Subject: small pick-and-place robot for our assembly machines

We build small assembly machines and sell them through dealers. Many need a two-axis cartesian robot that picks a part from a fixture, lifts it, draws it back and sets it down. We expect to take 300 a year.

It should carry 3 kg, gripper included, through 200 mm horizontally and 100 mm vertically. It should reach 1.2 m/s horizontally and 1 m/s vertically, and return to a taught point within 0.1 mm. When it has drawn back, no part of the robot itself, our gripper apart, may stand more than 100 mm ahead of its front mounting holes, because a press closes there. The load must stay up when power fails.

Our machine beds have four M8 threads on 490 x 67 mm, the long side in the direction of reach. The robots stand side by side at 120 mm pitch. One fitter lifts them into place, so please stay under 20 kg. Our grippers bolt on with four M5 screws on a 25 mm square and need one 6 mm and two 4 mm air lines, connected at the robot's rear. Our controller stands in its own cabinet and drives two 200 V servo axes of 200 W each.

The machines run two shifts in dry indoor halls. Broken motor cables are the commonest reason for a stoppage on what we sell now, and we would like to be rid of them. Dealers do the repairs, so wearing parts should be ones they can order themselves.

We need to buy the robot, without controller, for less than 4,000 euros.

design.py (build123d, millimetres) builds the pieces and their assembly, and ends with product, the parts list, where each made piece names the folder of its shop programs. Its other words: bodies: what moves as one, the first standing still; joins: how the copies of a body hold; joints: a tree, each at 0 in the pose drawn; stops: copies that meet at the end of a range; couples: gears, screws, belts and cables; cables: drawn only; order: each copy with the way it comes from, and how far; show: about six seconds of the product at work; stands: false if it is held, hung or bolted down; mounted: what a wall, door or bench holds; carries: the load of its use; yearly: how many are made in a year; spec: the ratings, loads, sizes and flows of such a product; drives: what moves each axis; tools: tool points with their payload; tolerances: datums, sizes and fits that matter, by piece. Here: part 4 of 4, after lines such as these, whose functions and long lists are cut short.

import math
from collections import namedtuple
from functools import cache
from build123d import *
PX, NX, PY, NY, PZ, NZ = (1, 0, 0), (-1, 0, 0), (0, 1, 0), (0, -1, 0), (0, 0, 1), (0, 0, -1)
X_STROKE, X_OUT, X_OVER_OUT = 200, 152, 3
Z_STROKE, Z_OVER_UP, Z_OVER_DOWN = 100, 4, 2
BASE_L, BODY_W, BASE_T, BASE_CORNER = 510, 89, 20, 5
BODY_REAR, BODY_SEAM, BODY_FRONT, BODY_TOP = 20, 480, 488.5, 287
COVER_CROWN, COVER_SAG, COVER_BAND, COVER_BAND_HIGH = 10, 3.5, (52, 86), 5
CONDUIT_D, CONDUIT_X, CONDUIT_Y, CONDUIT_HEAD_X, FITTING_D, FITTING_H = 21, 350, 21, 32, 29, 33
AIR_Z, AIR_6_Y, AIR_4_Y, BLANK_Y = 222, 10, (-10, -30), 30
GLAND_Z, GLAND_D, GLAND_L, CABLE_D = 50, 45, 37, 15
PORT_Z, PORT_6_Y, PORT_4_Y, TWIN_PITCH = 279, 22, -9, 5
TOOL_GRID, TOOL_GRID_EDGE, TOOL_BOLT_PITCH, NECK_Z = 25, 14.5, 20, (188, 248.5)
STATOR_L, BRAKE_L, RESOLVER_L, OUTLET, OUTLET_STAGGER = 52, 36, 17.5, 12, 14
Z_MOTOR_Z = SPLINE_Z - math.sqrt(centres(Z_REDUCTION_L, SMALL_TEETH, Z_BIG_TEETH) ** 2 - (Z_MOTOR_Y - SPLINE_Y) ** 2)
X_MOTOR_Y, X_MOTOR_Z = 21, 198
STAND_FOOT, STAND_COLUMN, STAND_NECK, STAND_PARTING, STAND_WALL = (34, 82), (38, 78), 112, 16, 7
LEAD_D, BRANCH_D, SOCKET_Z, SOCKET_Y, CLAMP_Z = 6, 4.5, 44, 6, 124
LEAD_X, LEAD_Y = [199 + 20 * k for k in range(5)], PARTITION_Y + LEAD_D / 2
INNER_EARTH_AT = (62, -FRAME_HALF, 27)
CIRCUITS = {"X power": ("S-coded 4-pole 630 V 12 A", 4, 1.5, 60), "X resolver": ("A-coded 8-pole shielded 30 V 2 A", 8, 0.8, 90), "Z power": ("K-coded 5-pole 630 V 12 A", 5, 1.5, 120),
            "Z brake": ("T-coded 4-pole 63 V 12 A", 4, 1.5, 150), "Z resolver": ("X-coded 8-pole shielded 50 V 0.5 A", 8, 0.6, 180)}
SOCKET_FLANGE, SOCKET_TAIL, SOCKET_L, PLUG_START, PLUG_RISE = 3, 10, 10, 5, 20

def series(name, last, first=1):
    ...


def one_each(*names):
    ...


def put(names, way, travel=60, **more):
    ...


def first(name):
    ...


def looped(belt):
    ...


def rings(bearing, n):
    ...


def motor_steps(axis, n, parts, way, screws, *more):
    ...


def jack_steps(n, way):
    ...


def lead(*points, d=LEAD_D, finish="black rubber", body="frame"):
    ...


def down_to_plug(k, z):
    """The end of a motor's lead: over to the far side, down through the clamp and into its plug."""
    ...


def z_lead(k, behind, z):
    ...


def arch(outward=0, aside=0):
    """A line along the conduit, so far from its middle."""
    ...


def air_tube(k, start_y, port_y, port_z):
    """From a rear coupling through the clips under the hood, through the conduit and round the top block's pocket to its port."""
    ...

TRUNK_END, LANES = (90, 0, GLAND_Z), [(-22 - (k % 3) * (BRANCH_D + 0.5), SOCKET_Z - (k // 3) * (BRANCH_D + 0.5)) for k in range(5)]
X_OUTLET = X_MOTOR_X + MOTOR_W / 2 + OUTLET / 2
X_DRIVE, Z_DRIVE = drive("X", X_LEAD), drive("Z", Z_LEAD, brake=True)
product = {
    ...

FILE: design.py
    # Electrics. The controller, 500 VA from single-phase 200 to 230 V, stands in its own cabinet with the mains fuse, both drivers,
    # the resolver battery and the stop circuit, whose two channels cut both drivers' power and drop the brake. The body has no board and no switch.
    #   rail: X driver, 200 V three-phase, 1.5 A rated, 5 A peak -> robot cable -> X power socket and plug -> X motor stator (U, V, W, earth; 0.5 mm2)
    #   rail: X resolver input, 7 V excitation, 50 mA -> robot cable -> X resolver socket and plug -> X resolver (three pairs; screen on the shell)
    #   rail: Z driver, 200 V three-phase, 1.5 A rated, 5 A peak -> robot cable -> Z power socket and plug -> Z motor stator (U, V, W, earth; 0.5 mm2)
    #   rail: brake output, 24 V DC, 0.3 A -> robot cable -> Z brake socket and plug -> Z brake (two cores; it holds without power)
    #   rail: Z resolver input, 7 V excitation, 50 mA -> robot cable -> Z resolver socket and plug -> Z resolver (three pairs; screen on the shell)
    #   earth: robot cable -> Earth lug-2 on the stand; Earth lug-1 takes the machine's earth. The base's threads and dowel holes are bare,
    #          so the dowels bond frame and stand to it; toothed washers bond the hood to the stand
    #   origin: at first start, and after a belt change or a flat battery, each axis creeps at low torque onto its rear or upper stop and backs off
    #          to its resolver's next zero. Each small pulley is locked with that zero at the stroke's end, 5 or 4 from the stop; the battery keeps the count
    #   air: one 6 mm and two 4 mm tubes from the rear couplings, through the conduit, to the ports of the top block.
    #        The gripper's fitter draws their spare length out of the ports; they are drawn ending there
    "cables": [
        {"d": CONDUIT_D, "finish": "black plastic", "through": arch()},
        air_tube(0, AIR_6_Y, PORT_6_Y, PORT_Z),
        air_tube(1, AIR_4_Y[0], PORT_4_Y, PORT_Z - TWIN_PITCH / 2),
        air_tube(2, AIR_4_Y[1], PORT_4_Y, PORT_Z + TWIN_PITCH / 2),
        lead(((BODY_REAR - GLAND_L - 12, 0, GLAND_Z), PX), ((STAND_COLUMN[1], 0, GLAND_Z), PX), (TRUNK_END, PX), d=CABLE_D),
        *[lead((TRUNK_END, PX), ((LEAD_X[0] - 40, y, z), PX), ((x - 21, y, z), PX), ((x, SOCKET_Y - SOCKET_TAIL, SOCKET_Z), PY), d=BRANCH_D) for x, (y, z) in zip(LEAD_X, LANES)],
        lead((TRUNK_END, PX), ((TRUNK_END[0] + 20, -22, 38), NY), ((INNER_EARTH_AT[0] + 15, INNER_EARTH_AT[1] - 2, INNER_EARTH_AT[2]), NX), d=2.5, finish="#7fb241 plastic"),
        lead(((X_OUTLET, X_MOTOR_Y - STATOR_L + 2 + OUTLET, X_MOTOR_Z + OUTLET_STAGGER), PY), *down_to_plug(0, X_MOTOR_Z + OUTLET_STAGGER)),
        lead(((X_OUTLET + OUTLET / 2 - 3, X_MOTOR_Y - STATOR_L - RESOLVER_L + 2 + OUTLET / 2, X_MOTOR_Z - OUTLET_STAGGER), PX), *down_to_plug(1, X_MOTOR_Z - OUTLET_STAGGER)),
        z_lead(2, STATOR_L, Z_MOTOR_Z + OUTLET_STAGGER),
        z_lead(3, STATOR_L + BRAKE_L, Z_MOTOR_Z),
        z_lead(4, STATOR_L + BRAKE_L + RESOLVER_L, Z_MOTOR_Z - OUTLET_STAGGER),
    ],
    # A jack screw tensions each belt. Leads, tubes and conduit go in with their glands and plugs and have no steps of their own
    "order": [
        first("Base-1"), put(series("Dowel", 4), PZ, 20),
        put("Guide frame-1", PZ, 20), put("Drive stand-1", PZ, 20), put(series("Base screw", 8), NZ, 40), put(series("Dowel", 6, 5), PZ, 20),
        put(series("Ball bushing", 2), PX, 40), put(series("Bushing screw", 8), PX, 30), put(series("Ball bushing", 4, 3), NX, 40), put(series("Bushing screw", 16, 9), NX, 30),
        put("Connector plate-1", PY, 60), put(series("Connector plate screw", 2), PZ, 20),
        {"group": "sleeve", "steps": [first("Spline sleeve-1"), put("Spline nut-1", PX, 60), put("Nut key-1", PY, 15), put(rings("Sleeve bearing", 1), NX, 65),
                                      put("Z inner spacer-1", NX, 60), put("Z outer spacer-1", NX, 60), put(rings("Sleeve bearing", 2), NX, 35)]},
        put("@sleeve", PX, 80), put("Z bearing retainer-1", PX, 25), put(series("Z retainer screw", 4), PX, 25),
        put("Z pulley ring-1", NX, 30), put("Z reduction pulley-1", NX, 30), put(series("Z pulley screw", 4), NX, 20),
        *motor_steps("Z", 2, ("Z motor stator", "Z motor rotor", "Z brake", "Z resolver"), PX, (PZ, NY)),
        put("@Z motor", PY, 100), looped("Z reduction belt-1"), put(series("Slot washer", 7, 4), NX, 20), put(series("Motor plate screw", 7, 4), NX, 25), *jack_steps(2, PZ),
        put(rings("Countershaft bearing", 1), PY, 55), put("X outer spacer-1", PY, 50), put("Countershaft-1", NY, 90), put("X inner spacer-1", PY, 50), put(rings("Countershaft bearing", 2), PY, 30),
        put("X bearing retainer-1", PY, 25), put(series("X retainer screw", 3), PY, 25), put("X pulley ring-1", PY, 20), put("X reduction pulley-1", PY, 20), put("Clamping bush-1", PY, 20),
        put("Key-1", PX, 10), put("X drive pulley-1", NY, 30), put("Shaft washer-1", NY, 10), put("Shaft screw-1", NY, 20),
        {"group": "X idler", "steps": [first("X idler-1"), put(rings("X idler bearing", 1), PY, 20), put("X idler spacer-1", NY, 25), put(rings("X idler bearing", 2), NY, 20),
                                       put("X idler pin-1", NY, 45), put("X idler shim-1", PY, 20), put("X idler bracket-1", PY, 55), put("X pin screw-1", PY, 30)]},
        # The X belt is tensioned only with the base bolted down flat: a free base bows under its pull, and would overstretch it when bolted down later.
        put("@X idler", NX, 110), put(series("Slot washer", 9, 8), PZ, 20), put(series("X idler screw", 2), PZ, 30), looped("X belt-1"), put("X idler jack screw-1", PX, 100),
        put("Front cover-1", PX, 25), put(series("Front cover screw", 4), PX, 25),
        put(series("Guide shaft", 2), PX, 250), put(series("Stop ring", 4, 3), NX, 20), put("Yoke-1", NX, 40), put(series("Guide screw", 4, 3), NX, 30), put(series("Stop ring", 2), PX, 20),
        put("X belt clamp-1", NY, 50), put(series("X clamp screw", 4), PZ, 40),

        {"group": "head", "steps": [
            first("Head frame-1"), put("Buffer-1", NZ, 20), put("Buffer-2", PZ, 20),
            put(rings("Head bearing", 1), PX, 45), put(rings("Head bearing", 2), PX, 45), put("Head bearing retainer-1", PX, 30), put(series("Head retainer screw", 2), PX, 35),
            put("Spline shaft-1", NX, 60), put("Head spacer-1", PX, 40), put("Head key-1", PZ, 20), put("Head pulley-1", PX, 30), put("Head pulley washer-1", PX, 10), put("Head pulley screw-1", PX, 20)]},
        # The head's guide screws are drawn tight with the arm retracted and the spline turning freely; only then do rail and idler cover them.
        put("@head", PX, 130), put(series("Guide screw", 2), PX, 60),
        put("Z rail-1", PX, 15), put(series("Rail screw", 5), PX, 25), put("Belt guard-1", PX, 20), put(series("Guard screw", 2), PX, 30), put("Z block-1", PZ, 80),
        {"put": ["Slider-1"], "path": [[0, -7.5, 0], [45, 0, 0]]}, put(series("Slider screw", 4), PX, 25),
        {"group": "Z idler", "steps": [first("Z idler-1"), put("Z idler bearing-1", NX, 20), put("Z idler bearing-2", PX, 20), put("Z thrust washer-2", PX, 10), put("Z idler pin-1", PX, 45),
                                       put("Z thrust washer-1", NX, 20), put("Z idler bracket-1", NX, 20)]},
        put("@Z idler", PX, 45), looped("Z belt-1"), put(series("Z idler washer", 2), PX, 35), put(series("Z idler screw", 2), PX, 45), put("Z idler jack screw-1", PZ, 25),
        put("Z belt clamp-1", PX, 50), put(series("Z clamp screw", 4), NY, 40), put("Head lid-1", PZ, 10), put(series("Lid screw", 2), PZ, 25),
        put("Head cover-1", PX, 80), put(series("Head cover screw", 2), NY, 20), put(series("Head cover screw", 4, 3), PY, 20), put("Tool plate-1", PX, 15), put(series("Tool plate screw", 3), PX, 25),
        *motor_steps("X", 1, ("X motor stator", "X motor rotor", "X resolver"), PY, (PZ, PX), put(series("Cover stand-off", 3), PY, 20)),
        {"put": ["@X motor"], "path": [[10, 0, 0], [0, 100, 0]]}, looped("X reduction belt-1"), put(series("Slot washer", 3), PY, 30), put(series("Motor plate screw", 3), PY, 40), *jack_steps(1, NX),
        # The robot cable comes finished, in its gland. Its sockets pass the hood's hole, the gland's nut and the stand's open way one after another.
        {"group": "hood", "steps": [
            first("Hood-1"), put(series("Clinch nut", 3), PY, 10), put(series("Clinch nut", 6, 4), NY, 10), put("Cable gland-1", NX, 20), put("Gland nut-1", PX, 20),
            put(one_each("Blind grommet", "Blanking plug"), NX, 10), put(["Air coupling 6 mm-1", *series("Air coupling 4 mm", 2)], NX, 20), put(series("Coupling nut", 3), PX, 20),
            put("Conduit fitting-1", PZ, 20), put("Conduit nut-1", NZ, 20), put("Tube seal-1", PZ, 40), put(series("Tube clip", 2), NZ, 60)]},
        {"put": ["@hood"], "path": [[-45, 0, 0], [0, 0, 290]]}, put(series("Hood screw", 2), PZ, 20),
        put("Hood lock washer-1", NY, 10), put("Hood screw-3", NY, 20), put("Hood lock washer-2", PY, 10), put("Hood screw-4", PY, 20),
        put("Cable sleeve-1", PX, 45), put("Earth lug-2", NY, 10), put("Earth lock washer-2", NY, 10), put("Earth screw-2", NY, 15),
        put([f"{circuit} socket-1" for circuit in CIRCUITS], NY, 25), put(series("Socket nut", 5), PY, 55), put([f"{circuit} plug-1" for circuit in CIRCUITS], PY, 45),
        put("Lead clamp-1", PY, 20), put(series("Lead clamp screw", 2), PY, 20),
        {"group": "top block", "steps": [first("Top block-1"), put(one_each("Air port 6 mm", "Twin air port 4 mm"), PX, 15), put("Fitting washer-1", PZ, 10), put("Conduit fitting-2", PZ, 20), put("Tube seal-2", PZ, 40)]},
        put("@top block", PZ, 15), put(series("Top block screw", 2), PZ, 60),
        put("Near side cover-1", NY, 20), put([*series("Upper cover screw", 3), *series("Lower cover screw", 3)], NY, 25),
        put("Far side cover-1", PY, 20), put([*series("Upper cover screw", 6, 4), *series("Lower cover screw", 6, 4)], PY, 25),
        put("Earth lug-1", NX, 25), put("Earth lock washer-1", NX, 25), put("Earth screw-1", NX, 25),
    ],
    "show": [{"move": {"X": X_STROKE - X_OUT}, "seconds": 0.5}, {"move": {"Z": Z_STROKE}, "seconds": 0.7}, {"move": {"Z": 0}, "seconds": 0.7},
             {"move": {"X": -X_OUT}, "seconds": 1.2}, {"move": {"Z": Z_STROKE}, "seconds": 0.7}, {"move": {"Z": 0}, "seconds": 0.7}, {"move": {"X": 0}, "seconds": 1}],
    "stands": False,
    "mounted": ["Base-1"],
    "carries": [{"on": ["Tool plate-1"], "newtons": 30}],
    "spec": {"grams": 18000, "size": [None, BODY_W + 2 * COVER_CROWN, None], "volts": 200, "watts": 400, "mates": [["Tool plate-1", f"holes {TOOL_GRID}"]],
             # Each drive's peak thrust: the X belt's pull on its clamp, and the work's push on the tool plate.
             "loads": [{"on": "X belt clamp-1", "newtons": X_DRIVE["peak"], "way": list(PX)}, {"on": "Tool plate-1", "newtons": Z_DRIVE["peak"], "way": list(PZ)}]},
}
